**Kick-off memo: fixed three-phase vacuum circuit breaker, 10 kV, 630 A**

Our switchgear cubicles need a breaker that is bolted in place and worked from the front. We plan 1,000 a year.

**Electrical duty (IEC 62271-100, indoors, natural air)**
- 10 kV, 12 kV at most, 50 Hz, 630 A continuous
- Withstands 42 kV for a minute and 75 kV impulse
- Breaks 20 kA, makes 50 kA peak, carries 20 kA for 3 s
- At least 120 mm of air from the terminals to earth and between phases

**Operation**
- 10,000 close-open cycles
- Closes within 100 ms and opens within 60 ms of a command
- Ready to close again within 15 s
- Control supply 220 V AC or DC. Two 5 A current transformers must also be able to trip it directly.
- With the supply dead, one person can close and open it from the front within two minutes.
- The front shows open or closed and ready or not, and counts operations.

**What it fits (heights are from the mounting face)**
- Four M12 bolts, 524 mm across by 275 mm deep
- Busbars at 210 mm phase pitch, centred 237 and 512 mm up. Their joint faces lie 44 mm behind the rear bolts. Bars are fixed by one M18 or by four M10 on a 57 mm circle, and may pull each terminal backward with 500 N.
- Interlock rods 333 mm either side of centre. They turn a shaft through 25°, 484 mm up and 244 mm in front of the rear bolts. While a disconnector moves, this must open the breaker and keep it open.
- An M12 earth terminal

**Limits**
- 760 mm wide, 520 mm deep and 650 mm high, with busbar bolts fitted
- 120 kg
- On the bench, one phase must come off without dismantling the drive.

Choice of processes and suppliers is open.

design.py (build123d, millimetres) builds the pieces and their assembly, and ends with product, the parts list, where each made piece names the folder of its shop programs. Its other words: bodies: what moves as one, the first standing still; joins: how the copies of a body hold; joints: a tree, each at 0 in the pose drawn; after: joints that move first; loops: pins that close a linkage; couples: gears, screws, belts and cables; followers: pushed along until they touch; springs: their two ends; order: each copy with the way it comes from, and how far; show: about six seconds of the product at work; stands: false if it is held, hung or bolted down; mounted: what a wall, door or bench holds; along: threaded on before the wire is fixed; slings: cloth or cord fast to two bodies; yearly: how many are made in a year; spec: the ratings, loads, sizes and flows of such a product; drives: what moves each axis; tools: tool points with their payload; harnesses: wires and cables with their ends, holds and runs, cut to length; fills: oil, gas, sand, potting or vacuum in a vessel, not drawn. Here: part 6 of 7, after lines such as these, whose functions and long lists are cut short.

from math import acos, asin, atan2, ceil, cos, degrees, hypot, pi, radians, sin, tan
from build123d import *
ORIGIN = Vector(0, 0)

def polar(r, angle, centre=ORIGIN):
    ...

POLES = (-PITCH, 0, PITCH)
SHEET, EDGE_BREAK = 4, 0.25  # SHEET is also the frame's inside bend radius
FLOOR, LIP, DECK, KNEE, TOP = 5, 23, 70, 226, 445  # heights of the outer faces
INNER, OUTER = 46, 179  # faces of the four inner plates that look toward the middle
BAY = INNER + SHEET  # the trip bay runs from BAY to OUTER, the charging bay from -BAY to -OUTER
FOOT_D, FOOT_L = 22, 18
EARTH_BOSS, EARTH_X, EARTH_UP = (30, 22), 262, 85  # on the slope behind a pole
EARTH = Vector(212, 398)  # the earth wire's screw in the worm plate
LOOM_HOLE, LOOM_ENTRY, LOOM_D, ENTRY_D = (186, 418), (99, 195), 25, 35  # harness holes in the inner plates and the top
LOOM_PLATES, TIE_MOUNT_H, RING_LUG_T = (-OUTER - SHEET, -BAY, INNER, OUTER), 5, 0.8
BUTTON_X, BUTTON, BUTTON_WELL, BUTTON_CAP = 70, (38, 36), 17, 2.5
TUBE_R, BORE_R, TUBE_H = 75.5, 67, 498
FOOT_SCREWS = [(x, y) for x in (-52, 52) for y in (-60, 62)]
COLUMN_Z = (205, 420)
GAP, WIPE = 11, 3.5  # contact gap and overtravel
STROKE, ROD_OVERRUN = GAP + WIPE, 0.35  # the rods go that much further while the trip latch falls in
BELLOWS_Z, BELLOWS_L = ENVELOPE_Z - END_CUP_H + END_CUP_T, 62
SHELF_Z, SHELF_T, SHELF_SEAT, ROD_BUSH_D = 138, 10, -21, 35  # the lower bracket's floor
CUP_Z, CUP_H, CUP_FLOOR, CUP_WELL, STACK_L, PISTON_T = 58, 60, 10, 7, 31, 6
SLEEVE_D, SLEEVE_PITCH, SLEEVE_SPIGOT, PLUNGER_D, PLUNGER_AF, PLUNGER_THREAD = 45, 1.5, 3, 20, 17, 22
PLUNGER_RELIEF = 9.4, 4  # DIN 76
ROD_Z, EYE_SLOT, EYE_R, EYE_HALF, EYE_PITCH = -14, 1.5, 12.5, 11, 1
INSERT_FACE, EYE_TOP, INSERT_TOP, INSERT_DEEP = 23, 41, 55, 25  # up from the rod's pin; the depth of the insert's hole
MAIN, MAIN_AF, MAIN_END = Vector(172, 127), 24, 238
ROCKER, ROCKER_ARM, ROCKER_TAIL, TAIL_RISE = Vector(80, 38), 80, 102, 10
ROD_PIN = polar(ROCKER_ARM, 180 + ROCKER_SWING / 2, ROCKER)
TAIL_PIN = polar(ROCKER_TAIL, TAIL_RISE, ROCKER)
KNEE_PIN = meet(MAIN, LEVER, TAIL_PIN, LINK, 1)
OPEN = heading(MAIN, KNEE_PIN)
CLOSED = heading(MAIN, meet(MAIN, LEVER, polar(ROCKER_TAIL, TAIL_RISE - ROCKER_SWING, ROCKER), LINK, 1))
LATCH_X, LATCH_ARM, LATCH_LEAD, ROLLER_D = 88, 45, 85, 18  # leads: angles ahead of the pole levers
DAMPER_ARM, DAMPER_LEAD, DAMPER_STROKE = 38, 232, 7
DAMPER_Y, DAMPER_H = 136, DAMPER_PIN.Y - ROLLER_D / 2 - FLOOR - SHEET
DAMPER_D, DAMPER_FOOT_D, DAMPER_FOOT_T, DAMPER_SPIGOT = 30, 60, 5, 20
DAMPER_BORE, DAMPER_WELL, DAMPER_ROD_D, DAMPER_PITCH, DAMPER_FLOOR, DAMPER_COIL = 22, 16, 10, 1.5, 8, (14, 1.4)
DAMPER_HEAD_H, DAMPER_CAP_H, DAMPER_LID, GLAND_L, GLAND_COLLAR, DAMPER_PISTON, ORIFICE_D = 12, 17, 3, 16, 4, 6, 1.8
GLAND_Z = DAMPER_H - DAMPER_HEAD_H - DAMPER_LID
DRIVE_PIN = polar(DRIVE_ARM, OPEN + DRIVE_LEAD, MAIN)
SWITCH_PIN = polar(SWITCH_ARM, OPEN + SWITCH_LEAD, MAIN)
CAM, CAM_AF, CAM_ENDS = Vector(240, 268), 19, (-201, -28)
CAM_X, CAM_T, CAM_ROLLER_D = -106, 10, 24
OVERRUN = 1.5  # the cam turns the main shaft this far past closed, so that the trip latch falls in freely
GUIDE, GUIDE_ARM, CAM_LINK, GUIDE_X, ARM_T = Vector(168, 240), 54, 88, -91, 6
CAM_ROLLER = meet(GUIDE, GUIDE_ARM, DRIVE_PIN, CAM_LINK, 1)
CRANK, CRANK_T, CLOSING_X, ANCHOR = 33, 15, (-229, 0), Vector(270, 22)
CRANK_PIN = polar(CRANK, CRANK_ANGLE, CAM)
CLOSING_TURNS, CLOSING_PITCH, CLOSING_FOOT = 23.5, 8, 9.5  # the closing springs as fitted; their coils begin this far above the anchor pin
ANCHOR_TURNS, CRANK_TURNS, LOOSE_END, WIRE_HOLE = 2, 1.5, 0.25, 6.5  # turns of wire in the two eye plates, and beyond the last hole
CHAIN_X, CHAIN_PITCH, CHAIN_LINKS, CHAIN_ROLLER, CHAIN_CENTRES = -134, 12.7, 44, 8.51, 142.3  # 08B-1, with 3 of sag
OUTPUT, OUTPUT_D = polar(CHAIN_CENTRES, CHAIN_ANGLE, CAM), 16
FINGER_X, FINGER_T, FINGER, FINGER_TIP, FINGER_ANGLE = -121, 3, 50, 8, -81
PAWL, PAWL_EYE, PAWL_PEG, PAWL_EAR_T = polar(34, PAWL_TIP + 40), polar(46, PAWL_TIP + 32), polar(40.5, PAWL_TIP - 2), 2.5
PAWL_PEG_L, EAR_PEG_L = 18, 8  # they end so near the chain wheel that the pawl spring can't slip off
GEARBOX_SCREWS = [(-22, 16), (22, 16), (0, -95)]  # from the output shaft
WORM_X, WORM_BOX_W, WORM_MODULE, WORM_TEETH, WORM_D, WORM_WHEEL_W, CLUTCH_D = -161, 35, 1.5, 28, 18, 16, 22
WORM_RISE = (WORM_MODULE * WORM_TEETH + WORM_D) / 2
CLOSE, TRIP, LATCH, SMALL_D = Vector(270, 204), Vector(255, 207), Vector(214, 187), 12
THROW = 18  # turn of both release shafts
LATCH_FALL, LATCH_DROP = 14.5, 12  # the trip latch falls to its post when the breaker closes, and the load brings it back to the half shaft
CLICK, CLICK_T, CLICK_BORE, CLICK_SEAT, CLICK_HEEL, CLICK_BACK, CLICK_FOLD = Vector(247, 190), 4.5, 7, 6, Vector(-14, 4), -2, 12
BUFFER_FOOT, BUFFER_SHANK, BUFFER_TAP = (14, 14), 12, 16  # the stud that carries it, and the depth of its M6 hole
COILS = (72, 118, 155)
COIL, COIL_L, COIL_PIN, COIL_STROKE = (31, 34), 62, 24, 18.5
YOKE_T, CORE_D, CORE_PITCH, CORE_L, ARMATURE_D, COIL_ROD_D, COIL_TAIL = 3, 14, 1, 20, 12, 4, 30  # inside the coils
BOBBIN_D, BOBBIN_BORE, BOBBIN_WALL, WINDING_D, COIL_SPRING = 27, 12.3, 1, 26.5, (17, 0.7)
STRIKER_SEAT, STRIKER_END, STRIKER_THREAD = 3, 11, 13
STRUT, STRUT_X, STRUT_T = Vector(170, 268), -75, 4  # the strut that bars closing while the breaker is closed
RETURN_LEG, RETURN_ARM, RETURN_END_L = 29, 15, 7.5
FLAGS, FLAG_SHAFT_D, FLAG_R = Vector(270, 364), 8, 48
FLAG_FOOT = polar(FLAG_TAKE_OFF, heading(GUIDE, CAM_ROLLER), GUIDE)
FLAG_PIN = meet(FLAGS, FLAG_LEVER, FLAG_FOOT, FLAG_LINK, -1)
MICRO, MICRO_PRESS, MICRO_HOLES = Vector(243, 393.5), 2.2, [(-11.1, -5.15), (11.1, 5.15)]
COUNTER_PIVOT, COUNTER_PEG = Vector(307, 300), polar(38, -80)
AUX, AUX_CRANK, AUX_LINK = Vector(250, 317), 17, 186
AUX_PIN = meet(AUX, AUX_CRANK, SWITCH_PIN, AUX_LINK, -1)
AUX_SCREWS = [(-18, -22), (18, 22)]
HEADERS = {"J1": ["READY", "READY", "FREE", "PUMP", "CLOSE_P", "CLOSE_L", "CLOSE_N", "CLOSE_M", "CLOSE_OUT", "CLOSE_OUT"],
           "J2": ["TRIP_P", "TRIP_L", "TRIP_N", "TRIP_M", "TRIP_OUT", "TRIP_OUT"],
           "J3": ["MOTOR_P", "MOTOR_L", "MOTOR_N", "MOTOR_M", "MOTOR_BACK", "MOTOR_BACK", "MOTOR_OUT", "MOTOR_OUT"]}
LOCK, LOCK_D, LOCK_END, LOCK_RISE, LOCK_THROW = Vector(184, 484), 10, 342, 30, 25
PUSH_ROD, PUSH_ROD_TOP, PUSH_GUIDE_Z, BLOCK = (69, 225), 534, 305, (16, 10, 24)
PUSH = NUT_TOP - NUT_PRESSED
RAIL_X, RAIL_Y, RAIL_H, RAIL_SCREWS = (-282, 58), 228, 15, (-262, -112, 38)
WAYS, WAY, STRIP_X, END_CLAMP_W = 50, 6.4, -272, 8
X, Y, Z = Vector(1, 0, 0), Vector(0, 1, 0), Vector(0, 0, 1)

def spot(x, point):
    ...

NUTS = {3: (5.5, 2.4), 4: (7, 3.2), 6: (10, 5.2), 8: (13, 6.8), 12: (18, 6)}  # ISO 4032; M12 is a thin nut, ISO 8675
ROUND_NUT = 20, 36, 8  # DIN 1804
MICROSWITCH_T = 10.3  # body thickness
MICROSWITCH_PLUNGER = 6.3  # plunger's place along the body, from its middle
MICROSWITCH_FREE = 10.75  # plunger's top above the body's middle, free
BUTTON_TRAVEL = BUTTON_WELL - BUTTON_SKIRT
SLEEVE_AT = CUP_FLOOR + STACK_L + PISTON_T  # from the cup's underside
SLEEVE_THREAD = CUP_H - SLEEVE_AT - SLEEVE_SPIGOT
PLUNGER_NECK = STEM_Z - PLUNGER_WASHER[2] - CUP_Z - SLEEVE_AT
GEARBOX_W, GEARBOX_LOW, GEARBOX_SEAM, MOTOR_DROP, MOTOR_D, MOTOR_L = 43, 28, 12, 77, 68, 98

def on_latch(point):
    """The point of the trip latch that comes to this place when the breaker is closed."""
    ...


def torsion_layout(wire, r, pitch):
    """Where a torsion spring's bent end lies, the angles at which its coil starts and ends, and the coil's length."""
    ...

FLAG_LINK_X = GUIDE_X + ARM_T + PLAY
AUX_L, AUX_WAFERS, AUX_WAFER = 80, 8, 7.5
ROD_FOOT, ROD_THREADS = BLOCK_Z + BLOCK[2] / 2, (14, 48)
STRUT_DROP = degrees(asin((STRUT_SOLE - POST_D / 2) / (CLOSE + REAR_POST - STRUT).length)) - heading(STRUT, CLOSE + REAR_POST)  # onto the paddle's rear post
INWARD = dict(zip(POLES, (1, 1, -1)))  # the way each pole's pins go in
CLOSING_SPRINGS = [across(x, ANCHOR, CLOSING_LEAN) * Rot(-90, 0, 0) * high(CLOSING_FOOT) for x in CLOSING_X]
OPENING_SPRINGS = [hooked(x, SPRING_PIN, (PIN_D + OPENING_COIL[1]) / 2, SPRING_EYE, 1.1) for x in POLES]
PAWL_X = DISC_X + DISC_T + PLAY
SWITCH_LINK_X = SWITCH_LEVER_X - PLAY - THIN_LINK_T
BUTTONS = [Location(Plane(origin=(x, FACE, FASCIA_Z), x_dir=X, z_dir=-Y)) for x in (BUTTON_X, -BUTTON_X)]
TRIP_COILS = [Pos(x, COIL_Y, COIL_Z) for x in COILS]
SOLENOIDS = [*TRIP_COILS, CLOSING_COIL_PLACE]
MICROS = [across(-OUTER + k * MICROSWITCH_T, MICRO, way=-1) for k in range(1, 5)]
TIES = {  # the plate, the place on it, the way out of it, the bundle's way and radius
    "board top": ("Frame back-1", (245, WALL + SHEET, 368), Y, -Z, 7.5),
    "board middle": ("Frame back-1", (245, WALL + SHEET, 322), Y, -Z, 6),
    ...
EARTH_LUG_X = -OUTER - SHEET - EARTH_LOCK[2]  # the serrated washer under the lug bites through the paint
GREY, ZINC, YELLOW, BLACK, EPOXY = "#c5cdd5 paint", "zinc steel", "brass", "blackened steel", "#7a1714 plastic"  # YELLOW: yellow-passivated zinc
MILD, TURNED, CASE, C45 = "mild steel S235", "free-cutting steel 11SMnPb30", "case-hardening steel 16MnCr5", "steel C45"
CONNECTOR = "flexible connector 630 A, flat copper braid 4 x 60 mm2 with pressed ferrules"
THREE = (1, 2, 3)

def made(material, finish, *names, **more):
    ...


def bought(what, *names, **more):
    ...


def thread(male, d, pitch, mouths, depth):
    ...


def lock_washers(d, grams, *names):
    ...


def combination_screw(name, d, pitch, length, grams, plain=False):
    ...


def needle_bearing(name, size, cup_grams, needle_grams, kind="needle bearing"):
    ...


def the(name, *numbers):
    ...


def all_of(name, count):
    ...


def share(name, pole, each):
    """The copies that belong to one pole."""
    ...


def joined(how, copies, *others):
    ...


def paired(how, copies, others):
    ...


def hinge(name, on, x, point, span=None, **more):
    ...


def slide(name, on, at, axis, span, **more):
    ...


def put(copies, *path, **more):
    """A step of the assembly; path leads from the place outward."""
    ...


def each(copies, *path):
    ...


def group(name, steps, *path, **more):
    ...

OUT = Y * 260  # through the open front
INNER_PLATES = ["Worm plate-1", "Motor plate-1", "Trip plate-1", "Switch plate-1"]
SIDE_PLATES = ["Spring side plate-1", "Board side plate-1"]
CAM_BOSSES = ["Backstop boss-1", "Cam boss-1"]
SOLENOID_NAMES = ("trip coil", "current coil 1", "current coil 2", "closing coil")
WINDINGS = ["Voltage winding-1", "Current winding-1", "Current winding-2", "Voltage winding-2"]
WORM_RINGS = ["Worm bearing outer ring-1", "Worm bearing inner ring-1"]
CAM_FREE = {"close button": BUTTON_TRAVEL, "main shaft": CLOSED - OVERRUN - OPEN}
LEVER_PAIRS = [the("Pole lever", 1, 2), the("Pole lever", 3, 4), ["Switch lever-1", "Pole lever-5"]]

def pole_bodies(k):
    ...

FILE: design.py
def pole_joins(k):
    moving, fixed = f"Contact-{k}", f"Fixed contact-{k}"
    (lower_cup, upper_cup), (lower_shield, upper_shield) = (share(name, k, 2) for name in ("End cup", "End shield"))
    return [*joined("overmould", f"Pole tube-{k}", *share("Small insert", k, 8), *share("Large insert", k, 5)),
            *joined("overmould", f"Insulating rod-{k}", f"Rod insert-{k}", f"Spring cup-{k}"),
            *joined("snap", f"Pole cap-{k}", f"Pole tube-{k}"),
            *joined("press", f"Rod bush-{k}", f"Lower bracket-{k}"),
            *joined("clamp", f"Stem clamp-{k}", f"Moving stem-{k}"),
            *joined("crimp", share("Braid ferrule", k, 2), f"Braid-{k}"),
            *joined("snap", f"Bush circlip-{k}", f"Rod bush-{k}"),
            *joined("weld", share("Weld stud", k, 2), lower_cup),  # capacitor discharge
            *joined("braze", f"Envelope-{k}", lower_cup, upper_cup),
            *joined("stake", f"Arc shield-{k}", f"Envelope-{k}"),
            *joined("braze", f"Fixed stem-{k}", fixed, upper_cup, upper_shield),
            *joined("braze", f"Moving stem-{k}", moving, lower_shield),
            *joined("braze", f"Bellows-{k}", lower_cup),
            *joined("weld", f"Getter-{k}", upper_shield),  # spot welds
            *joined("press", f"Rocker hub-{k}", *share("Rocker plate", k, 2))]


def pole_joints(k, x):
    return [hinge(f"link {k}", "main shaft", x, KNEE_PIN),
            hinge(f"rocker {k}", "frame", x, ROCKER),
            slide(f"rod {k}", "frame", (x, 0, DECK + SHELF_Z), Z, [0, STROKE + ROD_OVERRUN]),
            slide(f"contact {k}", f"rod {k}", (x, 0, DECK + CUP_Z + SLEEVE_AT), Z, [-WIPE - ROD_OVERRUN, 0])]


def pole_springs(k, x):
    at = lambda z: (x, 0, DECK + z)
    return [{"copy": f"Opening spring-{k}", "from": [f"rocker {k}", OPENING_SPRINGS[k - 1][2]], "to": ["frame", OPENING_SPRINGS[k - 1][3]]},
            {"copy": f"Contact spring-{k}", "from": [f"rod {k}", at(CUP_Z + CUP_FLOOR)], "to": [f"contact {k}", at(CUP_Z + CUP_FLOOR + STACK_L)]},
            {"copy": f"Bellows-{k}", "from": ["frame", at(BELLOWS_Z)], "to": [f"contact {k}", at(BELLOWS_Z + BELLOWS_L)]}]


def torsion_ends(copy, place, body, coil):
    hook, start, _, length = torsion_layout(*coil)
    tail = polar(RETURN_LEG, start - 90, polar(coil[1], start))
    return {"copy": copy, "from": ["frame", (place * Pos(tail)).position], "to": [body, (place * Pos(hook + Z * (length + RETURN_END_L))).position]}


def linkage_steps(k, x):
    knee, tail, spring = range(4 * k - 3, 4 * k)
    plates, links, levers, way = share("Rocker plate", k, 2), share("Pole link", k, 2), LEVER_PAIRS[k - 1], X * INWARD[x]
    return [*group(f"linkage {k}", [
        put(plates[0]), *each([f"Rocker hub-{k}", links[0]], X * 50), put(levers[0], -X * 30), put([*share("Link spacer", k, 2), f"Main spacer-{k}", f"Opening spring-{k}"], X * 50),
        put(links[1], X * 50), put([plates[1], levers[1]], X * 30), put(the("Fork pin", knee, tail, spring), -way * 50), put(the("Fork clip", knee, tail, spring), -Y * 12)], Z * 6, Y * 60, Z * 8, OUT),
        put(f"Pivot pin-{k}", *([-way * 120] if x else [-way * 85, OUT])), put(f"Pivot clip-{k}", -Y * 40, -Z * 2, -Y * 140)]


def closing_spring_joints(k, x):
    """The spring swings on its anchor pin, and its stretch carries the upper eye."""
    return [hinge(f"anchor eye {k}", "frame", x, ANCHOR),
            slide(f"crank eye {k}", f"anchor eye {k}", spot(x, CRANK_PIN), CLOSING_SPRINGS[k - 1].z_axis.direction, [0, 2 * CRANK])]


def closing_spring_steps(k, out):
    place = CLOSING_SPRINGS[k - 1]
    off = place.z_axis.direction * (ANCHOR_TURNS + 1) * CLOSING_PITCH
    screwed = {"lead": CLOSING_PITCH, "at": place.position}
    return [*group(f"closing spring {k}", [
        put(f"Closing spring-{k}"),
        *group(f"anchor eye {k}", [put(f"Anchor eye plate-{k}"), put(f"Anchor bush-{k}", X * 20)], -off, **screwed),
        *group(f"crank eye {k}", [put(f"Crank eye plate-{k}"), put(f"Eye bush-{k}", X * 20)], off, **screwed)],
        out * 19.5, OUT, turn={"at": spot(0, CRANK_PIN), "axis": X, "angle": 125}),  # hung on the crank pin, then swung in through the lip's notch
        *each([f"Crank washer-{k}", f"Crank nut-{k}"], out * 14, OUT)]


def bush_steps(k, out):
    return [*group(f"bush {k}", [put(f"Bush boss-{k}"), put(f"Long bush-{k}", -out * 30)], out * 30, OUT), put(share("Boss screw", k, 2), out * 15, OUT)]


def solenoid_steps(k, *path):
    place = SOLENOIDS[k - 1]
    side, back, head = (axis.direction for axis in (place.x_axis, place.y_axis, place.z_axis))
    return group(SOLENOID_NAMES[k - 1], [
        put(f"Coil yoke-{k}"), put(f"Armature bush-{k}", -head * 10), *group(f"bobbin {k}", [put(f"Bobbin-{k}"), put(WINDINGS[k - 1], in_place="wound")], -back * 40),
        put(f"Coil core-{k}", head * 50), *group(f"armature {k}", [put(f"Armature-{k}"), *each([f"Residual shim-{k}", f"Striker-{k}"], head * 20)], -head * 100),
        *each([f"Striker nut-{k}", f"Striker tip-{k}"], head * 50), put(f"Armature spring-{k}", -head * 40), put(f"Armature clip-{k}", -side * 16)], *path)


def pole_steps(k, x):
    moving, fixed = f"Contact-{k}", f"Fixed contact-{k}"
    (lower_cup, upper_cup), (lower_shield, upper_shield) = (share(name, k, 2) for name in ("End cup", "End shield"))
    fixings = [share(name, k, 5) for name in ("Pole washer", "Pole lock washer", "Pole screw")]
    return [*group(f"pole {k}", [
        put([*share("Small insert", k, 8), *share("Large insert", k, 5)]), put(f"Pole tube-{k}", Z * TUBE_H),
        # every joint on the moving stem is tightened on the bench, in a jig that holds the clamp
        *group(f"current path {k}", [
            *group(f"lower bracket {k}", [
                put(f"Lower bracket-{k}"), put(f"Rod bush-{k}", -Z * 30), put(f"Bush circlip-{k}", Z * 80), put([f"Braid-{k}", *share("Braid ferrule", k, 2)], Y * 60),
                *group(f"braid screws {k}", [put(share("Braid screw", 2 * k - 1, 2)), put(share("Braid washer", 2 * k - 1, 2), -Z * 30)], Z * 18.8, X * 90),
                put(f"Stem clamp-{k}", X * 90), *[put(share(name, 2 * k, 2), Z * 40) for name in ("Braid washer", "Braid screw")]]),
            *group(f"interrupter {k}", [
                put(lower_cup), put(share("Weld stud", k, 2), -Z * 20), *each([f"Bellows-{k}", lower_shield, f"Moving stem-{k}", moving], Z * 150),
                *group(f"envelope {k}", [put(f"Envelope-{k}"), put(f"Arc shield-{k}", Z * 110)], Z * 150),
                *group(f"fixed end {k}", [put(upper_shield), put(f"Getter-{k}", Z * 30), put(fixed, -Z * 20), put(upper_cup, Z * 30), put(f"Fixed stem-{k}", Z * 90)], Z * 80),
                put(f"Stem guide-{k}", -Z * 70), *[put(share(name, k, 2), -Z * 60) for name in ("Stud washer", "Stud nut")]], Z * 60),
            *each([f"Pinch washer-{2 * k - 1}", f"Pinch screw-{k}"], -X * 90), *each([f"Pinch washer-{2 * k}", f"Pinch nut-{k}"], X * 60),
            *group(f"rod {k}", [put([f"Rod insert-{k}", f"Spring cup-{k}"]), put(f"Insulating rod-{k}", Y * 100),
                                *group(f"eye {k}", [put(f"Rod eye-{k}"), put(f"Eye nut-{k}", Z * 40)], -Z * 30),
                                *each([f"{name}-{k}" for name in ("Contact spring", "Rod plunger", "Guide sleeve", "Plunger washer")], Z * 110)], -Z * 80)], -Z * (COLUMN_Z[1] + 10)),
        put(share("Lower screw", k, 4), -Z * 230),
        put(f"Upper bracket-{k}", Z * 100), put(share("Upper screw", k, 4), Z * 100), *each([f"{name}-{k}" for name in ("Stem washer", "Stem lock washer", "Stem screw")], Z * 120),
        *[put(share(name, k, n), -Y * 70) for name, n in (("Terminal", 2), ("Terminal lock washer", 4), ("Terminal screw", 4), ("Busbar washer", 2), ("Busbar lock washer", 2), ("Busbar bolt", 2))],
        put(f"Pole cap-{k}", Z * 30)], Z * 60, -Y * 240),
        *[put(copies[:4:2], -Z * 27, Y * (FOOT_SCREWS[1][1] - FOOT_SCREWS[0][1]), -Z * 70) for copies in fixings],
        *[put(copies[1:4:2], -Z * 100) for copies in fixings], *[put(copies[4], OUT) for copies in fixings],
        put(f"Fork pin-{4 * k}", -X * INWARD[x] * 45, Z * 5 - Y * 30, X * INWARD[x] * 45, -Y * 80), put(f"Fork clip-{4 * k}", -Y * 14, Z * 5, -Y * 90)]


# ---------------------------------------------------------------- wiring
# The cubicle feeds the terminal strip, each supply through a 4 A breaker of its own:
# - motor, 220 V AC or DC, 0.5 A: rectifier, break contacts of microswitches 1 and 2 (they open when the springs are charged), gear motor
# - closing, 220 V AC or DC, 1.1 A for 50 ms: rectifier, anti-pumping relay, make contact of microswitch 3, auxiliary break contact 1, closing coil
# - tripping, 220 V AC or DC, 1.1 A for 50 ms: rectifier, auxiliary make contact 1, trip coil
# - two current transformers, 5 A: straight to the current coils
# - two contacts of a blocking magnet, an option that is not fitted: their connectors beside the motor plate are plugged together as links
# The coils and the motor have short leads of their own, and join the loom by insulated bullet connectors.
# Auxiliary make contact 2 picks up the relay. Microswitch 4 and the other auxiliary contacts are brought out for signals.
FIRST_WAY, FAN = 4, 9  # the ways count from the loom's entry; the loom fans out to nine at a time
CONTROL, TRANSFORMER, EARTH_WIRE = "0.75 mm2 black", "1.5 mm2 black", "2.5 mm2 green-yellow"
COMMON, BREAK, MAKE = "spring common", "spring break", "spring make"
SPARE_CONTACTS = [(kind, k) for kind, first in (("make", 3), ("break", 2)) for k in range(first, AUX_WAFERS + 1)]


def board_wire(pin, to, amps=0.1):
    ref, number = pin.split(".")
    return [HEADERS[ref][int(number) - 1], pin, to, CONTROL, amps]


STRIP_WIRES = [
    *[[f"{kind}_{k}_{side}".upper(), f"{kind} {side}.{k}", None, CONTROL, 0.5] for kind, k in SPARE_CONTACTS for side in ("top", "bottom")],
    *[[f"CT{k}_{end}", f"current coil {k}.{end}", None, TRANSFORMER, 5] for k in (1, 2) for end in (1, 2)],
    *[board_wire(pin, None) for pin in ("J1.6", "J1.7", "J2.2", "J2.3")], ["PE", "earth.1", None, EARTH_WIRE, 0], *[board_wire(pin, None, 0.5) for pin in ("J3.2", "J3.3")],
    *[[net, f"{tab}.4", None, CONTROL, 0.5] for net, tab in (("SPRING", COMMON), ("DISCHARGED", BREAK), ("CHARGED", MAKE))],
    *[[f"LINK_{k}", f"link {side}.{k}", None, CONTROL, 0.1] for k in (1, 2) for side in ("in", "out")]]
LOOM_WIRES = [
    *[[net, start, f"strip {n // FAN + 1}.{n % FAN + 1}", *size] for n, (net, start, _, *size) in enumerate(STRIP_WIRES)],
    *[board_wire(*ends) for ends in (
        ("J1.3", f"{COMMON}.3"), ("J1.2", f"{MAKE}.3"), ("J1.1", "break top.1"), ("J1.10", "break bottom.1"), ("J1.9", "closing coil.1"), ("J1.8", "closing coil.2"),
        ("J1.5", "make top.2"), ("J1.4", "make bottom.2"), ("J2.1", "make top.1"), ("J2.6", "make bottom.1"), ("J2.5", "trip coil.1"), ("J2.4", "trip coil.2"))],
    *[board_wire(*ends, 0.5) for ends in (("J3.1", f"{COMMON}.1"), ("J3.8", f"{BREAK}.1"), ("J3.7", "motor.1"), ("J3.6", "motor.2"), ("J3.5", f"{BREAK}.2"), ("J3.4", f"{COMMON}.2"))]]
FANS = [STRIP_X + (WAYS - FIRST_WAY - FAN * k - (FAN - 1) / 2) * WAY + 3 for k in range(ceil(len(STRIP_WIRES) / FAN))]
AUX_X, MICRO_X = OUTER - AUX_L / 2, 2 * MICROSWITCH_T - OUTER
LOOM_Y, LOOM_Z = LOOM_HOLE


def wire_ends(on, by, at, out, row, pitch):
    return {"on": on, "by": by, "at": at, "out": out, "row": row, "pitch": pitch}


def laced(*via):
    return {"via": via, "cover": "ties", "dressed": True}


def wrapped(*via):
    return {"via": via, "cover": "spiral", "dressed": True}


def dressed(*via):
    return {"via": via, "dressed": True}


def bullets(at, out, row, **more):
    return {"by": "bullet", "at": at, "out": Vector(out).normalized(), "row": row, "pitch": 7, **more}


UNIT_ENDS = {
    **{name: wire_ends(winding, "solder", (place * Pos(0, -WINDING_D / 2, 9 - COIL_L)).position, -place.y_axis.direction, place.x_axis.direction, 5)
       for name, winding, place in zip(SOLENOID_NAMES, WINDINGS, SOLENOIDS)},
    "motor": wire_ends("Gear motor case-1", "lead", spot(-160, OUTPUT - Vector(MOTOR_D / 2, MOTOR_DROP)), -Y, X, 3)}
LEADS = {  # where the connectors meet, the loom's way out of them, their row, and the leads' way from them to the unit
    "trip coil": ((88, 232, 58), X, Z, [(62, 234, 66), (COILS[0] - 4, 240, 102)]),
    "current coil 1": ((120, 268, 39), Vector(-0.6, 0, 0.8), Y, [(135, 266, 19), (139, 254, 14), (136, 242, 22), (130, 246, 70), (COILS[1] + 2, 240, 102)]),
    "current coil 2": ((168, 268, 44), Z, Y, [(166, 267, 18), (154, 260, 14), (146, 252, 30), (144, 247, 70), (COILS[2] - 3, 242, 102)]),
    "closing coil": ((-134, 172, 177), -X, Z, [(-100, 184, 176)]),
    "motor": ((-126, 200, 16), -X, Y, [(-100, 202, 22), (-106, 204, 46), (-156, 206, 50)])}
LOOM_ENDS = {
    **{f"strip {k + 1}": wire_ends(f"Rail terminal-{WAYS - FIRST_WAY - FAN * k - 2}", "ferrule", (x, RAIL_Y - 23, TOP + RAIL_H + 9.5), -Y, -X, WAY) for k, x in enumerate(FANS)},
    **{ref: {"board": "Control board-1", "ref": ref, "fitted_in_place": True} for ref in HEADERS},
    **{f"{kind} {side}": wire_ends("Auxiliary switch case-1", "spade 4.8", spot(AUX_X, AUX + Vector(y, 29 * way)), Z * way, -X, AUX_WAFER)
       for kind, y in (("make", 14), ("break", -14)) for side, way in (("top", 1), ("bottom", -1))},
    **{name: wire_ends("Microswitch body-2", "spade 4.8", spot(MICRO_X, MICRO + Vector(tab)), out, X, MICROSWITCH_T)
       for name, tab, out in ((COMMON, (-9, 13), Z), (BREAK, (19, -4.5), Y), (MAKE, (19, 1.5), Y))},
    **{name: bullets(at, out, row, mates=f"{name.capitalize()} leads.plug") for name, (at, out, row, _) in LEADS.items()},
    **{f"link {side}": bullets((-66, 216, 400), out, X, mates=f"Control loom.link {other}") for side, other, out in (("in", "out", Z), ("out", "in", -Z))},
    "earth": {"on": "Earth screw-1", "by": "ring M5", "at": spot(EARTH_LUG_X, EARTH), "out": Z, "row": -X}}
LOOM_HOLDS = {
    **{name: {"tie": f"Tie mount-{k}", "at": Vector(at) + out * (TIE_MOUNT_H + r), "along": along} for k, (name, (_, at, out, along, r)) in enumerate(TIES.items(), 1)},
    **{f"fork {k + 1}": {"at": (x + 28, 173 - 2 * k, 461 - 2 * k), "along": (1, 0.04 if k else 0.15, 0.04)} for k, x in enumerate(FANS[:-1])},
    **{name: {"at": at, "along": along} for name, at, along in (
        ("tee", (108, 198, 405), -Z), ("switch fork", (109, 194, 374), (0.06, -0.28, -1)), ("coil fork", (128, 232, 58), -X), ("link fork", (-68, LOOM_Y, 425), (-1, 0, 0.3)),
        ("spring fork", (-125, LOOM_Y, 427), (-1, 0, -0.2)), ("tab fork", (MICRO_X, 215, 430), Y), ("earth fork", (-150, LOOM_Y, 422), (-1, 0, -0.2)))}}
LOOM_RUNS = [
    *[dressed(f"strip {k}", (x + 4, 182, 467), f"fork {k}") for k, x in enumerate(FANS[:-1], 1)],
    dressed("strip 5", (FANS[-1] + 4, 180, 466), (FANS[-1] + 30, 166, 454), "fork 4"),
    laced("fork 4", "fork 3", "fork 2", "fork 1"),
    wrapped("fork 1", (76, 187, 467), (106, 197, 446), "tee"),
    wrapped("tee", (OUTER, *LOOM_HOLE), (218, 178, 418), (243, 166, 398), "board top"),
    laced("board top", "board middle"),
    dressed("board top", (226, 190, 356), (228, 210, 358), "J1"),
    dressed("board middle", (226, 190, 310), (228, 210, 312), "J2"),
    dressed("board middle", (242, 165, 280), (226, 190, 271), (228, 210, 271), "J3"),
    wrapped("tee", "switch fork", "behind switch", (118, 166, 258), (165, 234.5, 197), "under latch", "under shelf", (166, 232, 58), "coil fork"),
    dressed("switch fork", (130, 215, 378), (AUX_X, 232, 376), "break top"),
    dressed("switch fork", (125, 222, 392), (AUX_X, 258, 388), "make top"),
    dressed("behind switch", (AUX_X - 4, 205, 260), (AUX_X, 232, 258), "break bottom"),
    dressed("behind switch", (AUX_X - 14, 205, 246), (AUX_X, 258, 246), "make bottom"),
    dressed("under shelf", (168, 240, 76), (168, 264, 78), "current coil 2"),
    dressed("coil fork", (108, 240, 64), (98, 256, 68), (103, 267, 61), "current coil 1"),
    dressed("coil fork", "trip coil"),
    wrapped("tee", (INNER, *LOOM_HOLE), "top middle", (-BAY, LOOM_Y, LOOM_Z + 3), "link fork", "top left", "spring fork", "earth fork"),
    wrapped("spring fork", "tab fork"),
    dressed("tab fork", COMMON),
    dressed("tab fork", (MICRO_X, 275, 428), (MICRO_X, 286, 404), MAKE),
    dressed("tab fork", (MICRO_X - 8, 282, 430), (MICRO_X - 5, 294, 398), BREAK),
    dressed("earth fork", (-OUTER - SHEET, *LOOM_HOLE), (-200, 188, 422), (-200, 204, 434), (-186, 212, 430), "earth"),
    dressed("link fork", (-76, 200, 430), (-67, 214, 428), "link in"),
    dressed("link fork", (-80, 188, 408), (-74, 188, 374), (-69, 202, 364), (-66, 215, 372), "link out"),
    wrapped("earth fork", (-170, 170, 400), "over cam", "under cam", (-170, 138, 150), "behind shaft", (-166, 136, 30), "floor"),
    dressed("floor", (-158, 200, 16), "motor"),
    dressed("under cam", (-166, 171, 178), "closing coil")]


def leads(name):
    """The two wires from a coil or the motor to its connectors."""
    at, out, row, way = LEADS[name]
    wires = [[net, f"plug.{pin}", f"unit.{pin}", size, amps] for pin in (1, 2) for net, *ends, size, amps in LOOM_WIRES if f"{name}.{pin}" in ends]
    return {"name": f"{name.capitalize()} leads", "after": "End clamp-2", "wires": wires, "runs": [dressed("plug", *way, "unit")],
            "ends": {"unit": UNIT_ENDS[name], "plug": bullets(at, -out, row, mates=f"Control loom.{name}")}}


product = {
    "name": "Fixed vacuum circuit breaker 10 kV 630 A",
    "yearly": 1000,
    "pieces": {
        **made(MILD, GREY, "Frame back", "Floor", "Spring side plate", "Board side plate", "Switch plate", "Trip plate", "Motor plate", "Worm plate", "Main boss", "Cam boss", "Backstop boss", "Rocker lug", "Anchor lug"),
        **made(MILD, GREY, "Earth boss", threads=thread(False, 12, 1.75, [ORIGIN], Z * EARTH_BOSS[1])),
        **made(MILD, GREY, "Foot", threads=thread(False, 12, 1.75, [ORIGIN], Z * FOOT_L)),
        **made(MILD, GREY, "Side boss", threads=thread(False, 8, 1.25, [ORIGIN], Z * 6)),
        **made("steel DC01", GREY, "Cover"),
        **made("ABS V0", "#e6e9ee plastic", "Fascia", "Board tray"),
        **made("acrylic", "clear", "Pane"),
        **made("ABS V0", "#b01c30 plastic", "Trip button", folder="button"),
        **made("ABS V0", "#2f8040 plastic", "Close button", folder="button"),
        **made("ABS V0", "#4fb08a plastic", "Position flag"),
        **made("ABS V0", "#ee6c2c plastic", "Charge flag"),
        **made("cast epoxy", EPOXY, "Pole tube", "Insulating rod"),
        **made("PC V0", "#84211f plastic", "Pole cap"),
        **made("brass C360", "brass", "Small insert", "Large insert", "Armature bush"),
        **made("PA6-GF30 V0", "black plastic", "Bobbin"),
        **made("copper winding", "copper", "Voltage winding", "Current winding"),
        **made("copper ETP", "silver", "Terminal", "Stem clamp"),
        **made("aluminium A356", "aluminium", "Upper bracket", "Lower bracket"),
        **made("PA6", "white plastic", "Stem guide"),
        **made("acetal (POM)", "white plastic", "Rod bush"),
        **made("ceramic Al2O3", "white ceramic", "Envelope"),
        **made("stainless steel 304L", "stainless steel", "End cup", "End shield"),
        **made("stainless steel 304L", "stainless steel", "Arc shield", set=True),
        **made("stainless steel 316L", "stainless steel", "Bellows"),
        **made("copper OFHC", "copper", "Fixed stem"),
        **made("copper OFHC", "copper", "Moving stem", threads=thread(False, 12, 1.75, [ORIGIN], Z * 22)),
        **made("copper-chromium contact", "copper", "Contact", "Fixed contact"),
        **made(C45, ZINC, "Rod eye", threads=thread(True, 12, EYE_PITCH, [Z * EYE_TOP], Z * (EYE_HALF + 2 - EYE_TOP))),
        **made(C45, ZINC, "Rod insert", threads=thread(False, 12, EYE_PITCH, [Z * INSERT_FACE], Z * (INSERT_DEEP - 2))),
        **made(C45, ZINC, "Spring cup", threads=thread(False, SLEEVE_D, SLEEVE_PITCH, [Z * CUP_H], -Z * SLEEVE_THREAD)),
        **made(C45, ZINC, "Guide sleeve", threads=thread(True, SLEEVE_D, SLEEVE_PITCH, [Z * SLEEVE_SPIGOT], Z * SLEEVE_THREAD)),

        **made(C45, ZINC, "Rod plunger", threads=thread(True, 12, 1.75, [Z * (PLUNGER_NECK + PLUNGER_THREAD)], Z * (PLUNGER_RELIEF[1] - PLUNGER_THREAD))),
        **made(C45, BLACK, "Main shaft", "Cam shaft", "Crank", "Crank pin", "Drive disc", "Drive arm", "Chain wheel", "Chain pinion"),
        **made(C45, ZINC, "Crank eye plate", "Anchor eye plate"),
        **made(C45, ZINC, "Fork pin", "Pivot pin", "Anchor pin", "Drive pin", "Roller pin", "Guide stud", "Strut stud", "Disc stud", "Worm", "Trip shaft", "Close shaft", "Click stud"),
        **made("alloy steel 42CrMo4", ZINC, "Latch shaft"),
        **made(CASE, BLACK, "Cam", "Cam roller", "Latch roller", "Damper roller", "Stop roller", "Pawl", "Ratchet hub"),
        **made(CASE, "steel", "Main journal", "Cam journal", "Backstop journal", "Latch pin", "Trip latch", "Close latch", "Latch click"),
        **made(TURNED, YELLOW, "Main spacer", "Long spacer", "End spacer", "Link spacer", "Cam spacer", "Finger spacer"),
        **made(TURNED, ZINC, "Small pin", "Flag shaft", "Trip stem", "Close stem", "Interlock shaft", "Armature", "Bush boss"),
        **made(TURNED, ZINC, "Coil core", threads=thread(True, CORE_D, CORE_PITCH, [ORIGIN], -Z * YOKE_T)),
        **made("steel DC01", ZINC, "Coil yoke", threads=thread(False, CORE_D, CORE_PITCH, [ORIGIN], -Z * YOKE_T)),
        **made("cold-heading steel C10C", ZINC, "Stop post", "Trip post", "Pawl lifter"),
        **made(TURNED, ZINC, "Flag stud", threads=thread(True, 6, 1, [-Z * 3], -Z * 8)),
        **made(C45, ZINC, "Push rod", threads=[*thread(True, 6, 1, [ORIGIN], Z * ROD_THREADS[0]), *thread(True, 6, 1, [Z * (PUSH_ROD_TOP - ROD_FOOT)], -Z * ROD_THREADS[1])]),
        **made("structural steel S355", ZINC, "Pole lever", "Switch lever", "Latch arm", "Pole link", "Cam link", "Guide arm", "Rocker plate"),
        **made(MILD, ZINC, "Spring hanger", "Coil shelf", "Flag finger", "Flag lever", "Flag link", "Switch crank", "Switch link", "Position strut"),
        **made(MILD, BLACK, "Push block", threads=thread(False, 6, 1, [Z * BLOCK[2]], -Z * BLOCK[2])),
        **made("structural steel S355", ZINC, "Paddle extension", "Coil paddle", "Close paddle"),
        **made("steel DC01", ZINC, "Switch blade", "Counter bracket", "Push guide", "Interlock bracket", "End lever", "Push lever"),
        **made("bronze CuSn12", "bronze", "Rocker hub", "Worm wheel", "Eye bush", "Anchor bush"),
        **made("aluminium 6061-T6", "aluminium", "Worm box"),
        **made("spring steel", BLACK, "Opening spring", "Click spring"),
        **made("spring steel", ZINC, "Pawl spring", "Button spring", "Push spring", "Armature spring"),
        **made("spring steel", BLACK, "Return spring", "Latch spring", flexible=True),
        **made("FR4", "green plastic", "Control board"),
        **made(MILD, ZINC, "Damper foot"),
        **made(MILD, ZINC, "Damper body", threads=thread(True, DAMPER_D, DAMPER_PITCH, [Z * (GLAND_Z - GLAND_COLLAR)], -Z * 13)),
        **made(TURNED, ZINC, "Damper cap", threads=thread(False, DAMPER_D, DAMPER_PITCH, [Z * (DAMPER_LID - DAMPER_CAP_H)], Z * 11.5)),
        **made("bronze CuSn12", "bronze", "Damper gland"),
        **made(C45, "chrome", "Damper rod", threads=thread(True, 6, 1, [Z * 2], Z * 5)),
        **made(C45, BLACK, "Damper head", threads=thread(False, 6, 1, [ORIGIN], Z * 8)),
        **made("spring steel", "steel", "Damper spring"),
        **made("brass C360", "brass", "Striker", threads=thread(True, 4, 0.7, [Z * STRIKER_END], -Z * STRIKER_THREAD)),
        **made("brass C360", "brass", "Striker tip", threads=thread(False, 4, 0.7, [ORIGIN], Z * 9)),
        **made("steel DC01", ZINC, "Stop bracket"),
        **made(TURNED, ZINC, "Buffer stud", threads=thread(False, 6, 1, [ORIGIN], Z * (BUFFER_TAP - 2))),
        **made("rubber PU", "black rubber", "Latch buffer"),

        **{name: {"bought": f"ISO4762 {size}", "finish": ZINC} for size, *names in (
            ("M3x50", "Microswitch screw"), ("M4x6", "Bracket screw"), ("M4x8", "Stop bracket screw"), ("M4x10", "Stop screw"), ("M4x12", "Switch screw"),
            ("M3x20", "Clamp screw"), ("M5x10", "Shelf screw", "Earth screw"),
            ("M6x10", "Damper screw"), ("M6x16", "Motor screw", "Worm box screw"), ("M6x20", "Braid screw"), ("M8x20", "Hanger screw"),
            ("M8x55", "Terminal screw", "Pinch screw"), ("M10x25", "Pole screw"), ("M12x45", "Stem screw")) for name in names},
        **bought("ISO7380 M4x8", "Boss screw", finish=ZINC),
        **bought("socket cap screw DIN 912 M18 x 35", "Busbar bolt", material="steel", finish=ZINC, grams=125, threads=thread(True, 18, 2.5, [ORIGIN], -Z * 35)),
        **bought("plain washer DIN 125, 19 x 34 x 3", "Busbar washer", material="steel", finish=ZINC, grams=15),
        **combination_screw("Lever screw", 4, 0.7, 16, 3.2, plain=True), **combination_screw("Interlock screw", 5, 0.8, 12, 4.7, plain=True),
        **combination_screw("Paddle screw", 4, 0.7, 12, 2.8, plain=True), **combination_screw("Buffer screw", 6, 1, 16, 6.5),
        # their washers can't drop into a pole
        **combination_screw("Lower screw", 8, 1.25, 25, 18), **combination_screw("Upper screw", 8, 1.25, 30, 20),
        **lock_washers(8, 1.1, "Terminal", "Hanger"), **lock_washers(10, 2.2, "Pole"), **lock_washers(12, 2.6, "Stem", "Earth bolt"), **lock_washers(18, 11, "Busbar"),
        **bought("shaft circlip DIN 471 35 x 1.5, groove 33 x 1.6", "Bush circlip", material="spring steel", finish=BLACK, grams=4.1),
        **bought("weld stud M4 x 8, ISO 13918 PT, stainless A2-50", "Weld stud", material="stainless steel", finish="stainless steel", grams=0.73, threads=thread(True, 4, 0.7, [Z * 2], Z * 6)),
        **bought("slotted round nut DIN 1804, M20 x 1.5, 36 x 8", "Shaft nut", material="steel", finish=BLACK, grams=40, threads=thread(False, ROUND_NUT[0], 1.5, [ORIGIN], Z * ROUND_NUT[2])),
        **bought("serrated lock washer DIN 6798 A, 5.3 x 10 x 0.6", "Earth lock washer", material="spring steel", finish=ZINC, grams=0.25),
        **bought("thin hexagon nut ISO 8675, M12 x 1", "Eye nut", material="steel", finish=ZINC, grams=8, threads=thread(False, 12, EYE_PITCH, [ORIGIN], Z * NUTS[12][1])),
        **bought("serrated conical spring washer NF E 25-511 M, 12.4 x 27 x 1.8", "Plunger washer", material="spring steel", finish=ZINC, grams=6.4),
        **bought("conical spring washer DIN 6796, 6.4 x 14 x 1.5", "Braid washer", material="spring steel", finish=ZINC, grams=1.4),
        **bought("conical spring washer DIN 6796, 8.4 x 18 x 2", "Pinch washer", material="spring steel", finish=ZINC, grams=3.1),
        **bought("shim washer DIN 988, 5 x 10 x 1.5", "Shelf shim", material="steel", finish="bright steel", grams=0.69),
        **bought("shim washer DIN 988, 12 x 18 x 1", "Shaft shim", material="steel", finish="bright steel", grams=1.1),
        **bought("shim washer DIN 988, 6 x 12 x 1", "Pin shim", material="steel", finish=ZINC, grams=0.67),
        **bought("shim washer DIN 988, 35 x 45 x 1.5", "Main shim", material="steel", finish="bright steel", grams=7.3),
        **bought("shim washer DIN 988, 30 x 42 x 1.5", "Cam shim", material="steel", finish="bright steel", grams=7.9),
        **bought("brass shim washer DIN 988, 3 x 6 x 0.2", "Residual shim", material="brass", finish="brass", grams=0.04),
        **bought("ISO7045 M3x4", "Counter screw"), **bought("ISO7045 M4x6", "Coil screw"), **bought("ISO7045 M4x8", "Closing coil screw"),
        **bought("ISO4017 M6x10", "Trip bolt", finish=ZINC), **bought("ISO4017 M12x25", "Earth bolt", finish=ZINC), **bought("ISO7045 M5x6", "Rail screw"), **bought("ISO7045 M6x10", "Cover screw"),
        **bought("TAPPING 3.5x13", "Fascia screw", "Tray screw"), **bought("TAPPING 2.9x9.5", "Board screw"), **bought("TAPPING 2.2x6.5", "Blade screw"),
        **bought("ISO4032 M3", "Microswitch nut", "Clamp nut"), **bought("ISO4032 M4", "Stud nut", "Striker nut", "Stop nut"),
        **bought("ISO4032 M6", "Push nut", "Trip nut", "Flag nut"), **bought("ISO4032 M8", "Hanger nut", "Crank nut", "Guide nut", "Strut nut", "Pinch nut"),
        **bought("ISO7089 M4", "Closing coil washer", "Stud washer"), **bought("ISO7089 M5", "Earth washer"), **bought("ISO7089 M6", "Push washer", "Cover washer", "Drive washer"),
        **bought("ISO7089 M8", "Hanger washer", "Crank washer"), **bought("ISO7089 M10", "Pole washer"), **bought("ISO7089 M12", "Stem washer", "Earth bolt washer"),
        **bought("DIN6799 5", "Small clip", "Push clip", "Buffer clip"), **bought("DIN6799 6", "Button clip", "Flag clip"),
        **bought("DIN6799 8", "Fork clip", "Anchor clip", "Link clip", "Strut clip", "Worm clip"), **bought("DIN6799 9", "Pivot clip", "Shaft clip", "Armature clip"),
        **{name: {"bought": f"slotted spring pin ISO 8752 {size}, heavy duty", "material": "spring steel", "finish": BLACK, "grams": grams} for name, size, grams in (
            ("Ear peg", f"2 x {EAR_PEG_L}", 0.13), ("Pawl peg", f"2.5 x {PAWL_PEG_L}", 0.45), ("Small cross pin", "2.5 x 16", 0.4), ("Latch cross pin", "3 x 22", 0.8), ("Pinion cross pin", "5 x 28", 2.6), ("Crank cross pin", "6 x 40", 5.4))},
        **needle_bearing("Main bearing", "HK3520, 35 x 42 x 20", 24.2, 19.8), **needle_bearing("Cam bearing", "HK3020, 30 x 37 x 20", 21.45, 17.55),
        **needle_bearing("Latch bearing", "HK1012, 10 x 14 x 12", 2.64, 2.16),
        **needle_bearing("Backstop", "HFL3030, 30 x 37 x 30, 90 N m", 29, 22, kind="roller clutch and needle bearing"),
        **bought("drawn cup roller clutch and needle bearing HFL1626, 16 x 22 x 26, 20.5 N m", "Roller clutch", material="steel", finish="bright steel", grams=22),
        **bought("hardened thrust washer AS3047, 30 x 47 x 1", "Wheel washer", material="spring steel", finish="bright steel", grams=8),
        **bought("flanged sintered bush 12 x 18 x 8, flange 24 x 3", "Short bush", material="sintered bronze", finish="bronze", grams=11.4),
        **bought("flanged sintered bush 12 x 18 x 20, flange 24 x 3", "Long bush", material="sintered bronze", finish="bronze", grams=22.5),
        **bought("flanged sintered bush 8 x 12 x 12, flange 16 x 2", "Flag bush", material="sintered bronze", finish="bronze", grams=6.1),
        **bought("flanged sintered bush 16 x 22 x 8, flange 28 x 3", "Output bush", material="sintered bronze", finish="bronze", grams=14),
        **bought(CONNECTOR, "Braid", material="braided copper webbing", finish="copper", grams=145),
        **bought(CONNECTOR, "Braid ferrule", material="copper", finish="silver", grams=49),
        **bought("extension spring with plain ends, wire 6, 50 outside, 23.5 turns, free length 169, 8 N/mm, phosphated", "Closing spring", material="spring steel", finish=BLACK, grams=722),
        **bought("stack of 14 disc springs DIN 2093 B, 40 x 20.4 x 1.5", "Contact spring", material="spring steel", finish=BLACK, grams=153),
        **bought("roller chain 08B-1, simplex, 44 pitches", "Chain", material="steel", finish="steel", grams=390),
        **bought("DC gear motor 220 V 70 W, 10 rpm, 35 N m, with freewheel", "Gear motor case", material="aluminium", finish="aluminium", grams=2300, threads=thread(False, 6, 1, GEARBOX_SCREWS, -Z * 14)),
        **bought("DC gear motor 220 V 70 W, 10 rpm, 35 N m, with freewheel", "Gear motor shaft", material="steel", finish=BLACK, grams=200),
        **bought("hydraulic rod seal 10 x 18 x 5, polyurethane u-cup, 400 bar", "Rod seal", material="polyurethane 93 shore a", finish="blue", grams=0.84),
        **bought("ORING 19x2", "Gland O-ring"),
        **bought("BEARING 6902", "Worm bearing outer ring", "Worm bearing inner ring"),
        **bought("shaft circlip DIN 471 15 x 1, groove 14.3 x 1.1", "Worm circlip", material="spring steel", finish=BLACK, grams=0.72),
        **bought("bore circlip 28 x 1.2 with inverted lugs (type JV), for the DIN 472 groove 29.4 x 1.3", "Bore circlip", material="spring steel", finish=BLACK, grams=2),
        **bought("snap-action microswitch V3, plunger, 16 A 250 V, tabs 4.8", "Microswitch body", material="pbt", finish="#27356e plastic", grams=6.1),
        **bought("snap-action microswitch V3, plunger, 16 A 250 V, tabs 4.8", "Microswitch plunger", material="pbt", finish="red plastic", grams=0.1),
        **bought("rotary auxiliary switch, 8 make and 8 break contacts, 10 A 250 V", "Auxiliary switch case", material="pbt", finish="#dcdcd6 plastic", grams=260, threads=thread(False, 4, 0.7, AUX_SCREWS, -Z * 9)),
        **bought("rotary auxiliary switch, 8 make and 8 break contacts, 10 A 250 V", "Auxiliary switch shaft", material="steel", finish=ZINC, grams=30),
        **bought("stroke counter, 5 figures, with return spring", "Counter case", material="ABS", finish="#6a6e7c plastic", grams=35),
        **bought("stroke counter, 5 figures, with return spring", "Counter lever", material="steel", finish=ZINC, grams=6),
        **bought("deep top-hat section TH 35-15 to EN 60715, 1.5 thick, slotted, 340 long", "Rail", material="steel", finish=ZINC, grams=230),
        **bought("rail terminal 2.5 mm2 24 A, 6.4 wide", "Rail terminal", material="PA6", finish="#d5d9e8 plastic", grams=8),
        **bought("blank snap-in marker strip, 50 tags at 6.4", "Marker strip", material="PA6", finish="white plastic", grams=4),
        **bought("end clamp for DIN rail 35", "End clamp", material="PA6", finish="#d5d9e8 plastic", grams=7),
        **bought("hole plug 42 mm, flat head 50, panel 4", "Hole plug", material="PA6", finish="#d2d3d6 plastic", grams=6),
        **bought("snap-in cable bush, open, for a 25 mm hole, 4 mm panel", "Cable bush", material="PA6", finish="black plastic", grams=1.5),
        **bought("snap-in cable bush, open, for a 35 mm hole, 4 mm panel", "Entry bush", material="PA6", finish="black plastic", grams=2.2),
        **bought("self-adhesive cable tie mount 20 x 20", "Tie mount", material="PA6", finish="white plastic", grams=0.8),
        **bought("getter ring 42 x 36, zirconium on stainless strip", "Getter", material="stainless steel", finish="steel", grams=1.4),
    },
    "bodies": {
        "frame": ["Frame back-1"],
        "motor": ["Gear motor shaft-1", "Chain pinion-1", "Pinion cross pin-1"],
        "chain wheel": ["Chain wheel-1", "Ratchet hub-1"],
        "hand worm": ["Worm-1", "Worm clip-1", "Worm bearing inner ring-1", "Worm circlip-1"],
        "worm wheel": ["Worm wheel-1", "Roller clutch-1"],
        "cam shaft": ["Cam shaft-1", "Cam-1", "Cam spacer-1", "Finger spacer-1", "Flag finger-1", "Drive disc-1", "Stop roller-1", "Pawl peg-1", "Pawl spring-1",
                      "Backstop journal-1", "Backstop needles-1", "Cam bearing needles-1",
                      *[copy for name in ("Cam journal", "Disc stud", "Crank", "Crank cross pin", "Crank pin", "Crank washer", "Crank nut") for copy in all_of(name, 2)]],
        **{f"anchor eye {k}": [f"Anchor eye plate-{k}", f"Anchor bush-{k}", f"Closing spring-{k}"] for k in (1, 2)},
        **{f"crank eye {k}": [f"Crank eye plate-{k}", f"Eye bush-{k}"] for k in (1, 2)},
        "pawl": ["Pawl-1", "Ear peg-1"],
        "guide arm": ["Guide arm-1", "Small pin-1", "Small clip-1"],
        "cam link": [*all_of("Cam link", 2), "Cam roller-1", "Roller pin-1", "Drive pin-1", *the("Link clip", 1, 2)],
        "main shaft": ["Main shaft-1", "Switch lever-1", "Drive arm-1", *all_of("Pole lever", 5), *all_of("Main spacer", 7), *all_of("Main journal", 4), *all_of("Main bearing needles", 4),
                       *[copy for name in ("Long spacer", "End spacer", "Shaft nut", "Latch arm", "Latch bearing cup", "Latch bearing needles") for copy in all_of(name, 2)],
                       "Latch roller-1", "Damper roller-1", "Latch pin-1", "Fork pin-13", *the("Fork clip", 13, 14), "Small pin-3", "Small clip-3", "Pin shim-1"],
        **{name: copies for k in THREE for name, copies in pole_bodies(k).items()},
        "damper": ["Damper rod-1", "Damper head-1"],
        "trip latch": ["Trip latch-1", "Latch shaft-1", "Latch cross pin-1", "Click stud-1", "Click spring-1", "Shaft shim-2"],
        "click": ["Latch click-1"],
        "trip shaft": ["Trip shaft-1", "Paddle extension-1", "Trip bolt-1", "Trip nut-1", *all_of("Coil paddle", 3), *all_of("Paddle screw", 3), *the("Shaft clip", 1, 2), "Shaft shim-1"],
        "close shaft": ["Close shaft-1", "Close latch-1", "Close paddle-1", "Paddle screw-4", "Latch cross pin-2", *the("Shaft clip", 3, 4, 5), "Shaft shim-3"],
        "trip button": ["Trip button-1", "Trip stem-1", "Button clip-1"],
        "close button": ["Close button-1", "Close stem-1", "Button clip-2"],
        **{name: [f"{piece}-{k}" for piece in ("Armature", "Residual shim", "Striker", "Striker nut", "Striker tip", "Armature clip")] for k, name in enumerate(SOLENOID_NAMES, 1)},
        "flag link": ["Flag link-1"],
        "position flag": ["Flag shaft-1", "Position flag-1", "Flag lever-1", *all_of("Flag clip", 2), *all_of("Small cross pin", 2), "Small pin-2", "Small clip-2"],
        "charge flag": ["Charge flag-1", "Switch blade-1", *all_of("Blade screw", 2)],
        **{f"microswitch {k}": [f"Microswitch plunger-{k}"] for k in range(1, 5)},
        "counter": ["Counter lever-1"],
        "switch link": ["Switch link-1"],
        "auxiliary switch": ["Auxiliary switch shaft-1", "Switch crank-1", "Clamp screw-1", "Clamp nut-1", "Small pin-4", "Small clip-4"],
        "interlock": ["Interlock shaft-1", "Push lever-1", *all_of("End lever", 2), *all_of("Lever screw", 3)],
        "push rod": ["Push rod-1", "Push block-1", "Push clip-1", "Push washer-1", *all_of("Push nut", 2)],
        "position strut": ["Position strut-1"],
    },
    "joins": [
        *joined("weld", "Frame back-1", "Floor-1"),  # MIG: a butt seam here, stitched fillets on the others
        *joined("weld", [*INNER_PLATES, *SIDE_PLATES], "Frame back-1", "Floor-1"),
        *joined("weld", [*all_of("Rocker lug", 6), *the("Foot", 1, 3), "Earth boss-1"], "Frame back-1"),
        *joined("weld", [*all_of("Anchor lug", 4), *the("Foot", 2, 4)], "Floor-1"),
        *paired("weld", all_of("Main boss", 4), INNER_PLATES), *paired("weld", CAM_BOSSES, INNER_PLATES),
        *joined("weld", the("Side boss", 1, 2), SIDE_PLATES[0]), *joined("weld", the("Side boss", 3, 4), SIDE_PLATES[1]),
        *joined("weld", "Damper body-1", "Damper foot-1"),
        *paired("snap", all_of("Hole plug", 2), SIDE_PLATES),
        *paired("snap", [*all_of("Cable bush", 4), "Entry bush-1"], [*INNER_PLATES, "Frame back-1"]),
        *paired("glue", all_of("Tie mount", len(TIES)), [plate for plate, *_ in TIES.values()]),
        *joined("glue", all_of("Pane", 3), "Fascia-1"),
        *paired("press", ["Trip stem-1", "Close stem-1"], ["Trip button-1", "Close button-1"]),
        *[join for k in THREE for join in pole_joins(k)],
        *paired("press", all_of("Main bearing cup", 4), all_of("Main boss", 4)), *paired("press", ["Backstop cup-1", "Cam bearing cup-1"], CAM_BOSSES),
        *joined("press", all_of("Latch bearing cup", 2), "Latch roller-1"),
        *joined("press", [*all_of("Disc stud", 2), "Pawl peg-1"], "Drive disc-1"), *joined("press", "Ear peg-1", "Pawl-1"),
        *paired("press", all_of("Crank pin", 2), all_of("Crank", 2)), *paired("press", all_of("Crank cross pin", 2), all_of("Crank", 2)),
        *paired("press", all_of("Eye bush", 2), all_of("Crank eye plate", 2)), *paired("press", all_of("Anchor bush", 2), all_of("Anchor eye plate", 2)),
        *paired("press", ["Ratchet hub-1", "Pinion cross pin-1", "Roller clutch-1", "Output bush-1"], ["Chain wheel-1", "Chain pinion-1", "Worm wheel-1", "Worm box-1"]),
        *joined("press", [*the("Short bush", 1, 2), "Flag bush-1"], "Trip plate-1"), *joined("press", "Short bush-3", "Motor plate-1"),
        *paired("press", WORM_RINGS, ["Worm box-1", "Worm-1"]), *joined("snap", "Worm circlip-1", "Worm-1"), *joined("snap", "Bore circlip-1", "Worm box-1"),
        *paired("press", all_of("Long bush", 3), all_of("Bush boss", 3)),
        *paired("press", ["Trip post-1", *all_of("Stop post", 5)], 2 * ["Trip plate-1"] + 3 * ["Motor plate-1"] + ["Worm plate-1"]),
        *paired("press", ["Pawl lifter-1", "Click stud-1"], ["Worm plate-1", "Trip latch-1"]),
        *paired("press", all_of("Striker", 4), all_of("Armature", 4)), *paired("press", all_of("Armature bush", 4), all_of("Coil yoke", 4)),
        *paired("glue", WINDINGS, all_of("Bobbin", 4)),  # varnish
        *paired("press", all_of("Latch cross pin", 2), ["Trip latch-1", "Close latch-1"]),
        *paired("press", all_of("Small cross pin", 2), ["Position flag-1", "Flag lever-1"]), *joined("clamp", "Switch crank-1", "Auxiliary switch shaft-1"),
        # E-clips, sprung into their grooves
        *[join for kind, count in (("Fork", 13), ("Small", 4), ("Pivot", 3), ("Anchor", 2)) for join in paired("snap", all_of(f"{kind} clip", count), all_of(f"{kind} pin", count))],
        *[join for k, kind in enumerate(("Trip", "Close"), 1) for join in joined("snap", share("Shaft clip", k, 2), f"{kind} shaft-1")],
        *paired("snap", ["Strut clip-1", "Buffer clip-1", "Shaft clip-5"], ["Strut stud-1", "Buffer stud-1", "Close shaft-1"]),
        *paired("snap", all_of("Link clip", 3), ["Roller pin-1", "Drive pin-1", "Guide stud-1"]), *paired("snap", all_of("Flag clip", 3), 2 * ["Flag shaft-1"] + ["Flag stud-1"]),
        *paired("snap", all_of("Armature clip", 4), all_of("Armature", 4)), *paired("snap", all_of("Button clip", 2), ["Trip stem-1", "Close stem-1"]),
        *paired("snap", ["Worm clip-1", "Push clip-1", "Fork clip-14"], ["Worm-1", "Push rod-1", "Latch pin-1"]),
        *joined("snap", all_of("Rail terminal", WAYS), "Rail-1"), *joined("snap", all_of("Marker strip", 2), *all_of("Rail terminal", WAYS)), *joined("clamp", all_of("End clamp", 2), "Rail-1"),
    ],
    "joints": [
        hinge("chain wheel", "frame", CHAIN_X, CAM, after={**CAM_FREE, "cam shaft": 0}),
        hinge("motor", "frame", CHAIN_X, OUTPUT),
        hinge("cam shaft", "chain wheel", CHAIN_X, CAM, after={**CAM_FREE, "chain wheel": 0}),
        *[joint for k, x in enumerate(CLOSING_X, 1) for joint in closing_spring_joints(k, x)],
        hinge("pawl", "cam shaft", PAWL_X, CAM + PAWL, [0, 15]),
        {**hinge("hand worm", "frame", WORM_X, OUTPUT + Vector(0, WORM_RISE)), "axis": -Y},
        hinge("worm wheel", "frame", WORM_X, OUTPUT),
        hinge("guide arm", "frame", GUIDE_X, GUIDE),
        hinge("cam link", "guide arm", CAM_X, CAM_ROLLER),
        hinge("main shaft", "frame", 0, MAIN, [CLOSED - OVERRUN - OPEN, 0], after={"trip shaft": THROW}, holds_by=["Trip latch-1", "Latch roller-1"]),  # the cam closes it, the latch holds it, its springs open it
        *[joint for k, x in zip(THREE, POLES) for joint in pole_joints(k, x)],
        slide("damper", "frame", (LATCH_X, DAMPER_Y, DAMPER_H), Z, [0, DAMPER_STROKE]),
        hinge("trip latch", "frame", LATCH_X, LATCH, [-LATCH_FALL, 3]),
        hinge("click", "trip latch", LATCH_X, LATCH + on_latch(CLICK), [0, CLICK_FOLD]),
        hinge("trip shaft", "frame", LATCH_X, TRIP, [0, THROW]),
        hinge("close shaft", "frame", -BUTTON_X, CLOSE, [0, THROW]),
        slide("trip button", "frame", BUTTONS[0].position, -Y, [0, BUTTON_TRAVEL]),
        slide("close button", "frame", BUTTONS[1].position, -Y, [0, BUTTON_TRAVEL]),
        *[slide(name, "frame", place.position, place.z_axis.direction, [0, COIL_STROKE], after={"trip shaft": THROW} if place in TRIP_COILS else {})  # these turn it by their own paddles
          for name, place in zip(SOLENOID_NAMES, SOLENOIDS)],
        hinge("flag link", "guide arm", FLAG_LINK_X, FLAG_FOOT),
        hinge("position flag", "frame", 0, FLAGS),
        hinge("charge flag", "frame", FINGER_X, FLAGS, [-30, 0]),
        *[slide(f"microswitch {k}", "frame", (place * Pos(MICROSWITCH_PLUNGER, MICROSWITCH_FREE, MICROSWITCH_T / 2)).position, Z, [0, MICRO_PRESS]) for k, place in enumerate(MICROS, 1)],
        hinge("counter", "frame", -20, COUNTER_PIVOT, [-50, 0]),
        hinge("switch link", "main shaft", SWITCH_LINK_X, SWITCH_PIN),
        hinge("auxiliary switch", "frame", OUTER, AUX),
        hinge("interlock", "frame", 0, LOCK, [-LOCK_THROW, 0], after={"trip shaft": THROW}),  # it turns that shaft by the extension's tab
        slide("push rod", "frame", (*PUSH_ROD, TOP), Z, [-PUSH, 0]),
        hinge("position strut", "frame", STRUT_X, STRUT, [-STRUT_DROP, 0]),
    ],
    "loops": [
        {"between": ["cam link", "main shaft"], "at": spot(CAM_X, DRIVE_PIN), "axis": X},
        *[{"between": [f"link {k}", f"rocker {k}"], "at": spot(x, TAIL_PIN), "axis": X} for k, x in zip(THREE, POLES)],
        *[{"type": "slot", "between": [f"rod {k}", f"rocker {k}"], "at": spot(x, ROD_PIN), "axis": X, "along": Y} for k, x in zip(THREE, POLES)],
        *[{"between": [f"crank eye {k}", "cam shaft"], "at": spot(x, CRANK_PIN), "axis": X} for k, x in enumerate(CLOSING_X, 1)],
        {"between": ["flag link", "position flag"], "at": spot(FLAG_LINK_X, FLAG_PIN), "axis": X},
        {"between": ["switch link", "auxiliary switch"], "at": spot(SWITCH_LINK_X, AUX_PIN), "axis": X},
    ],
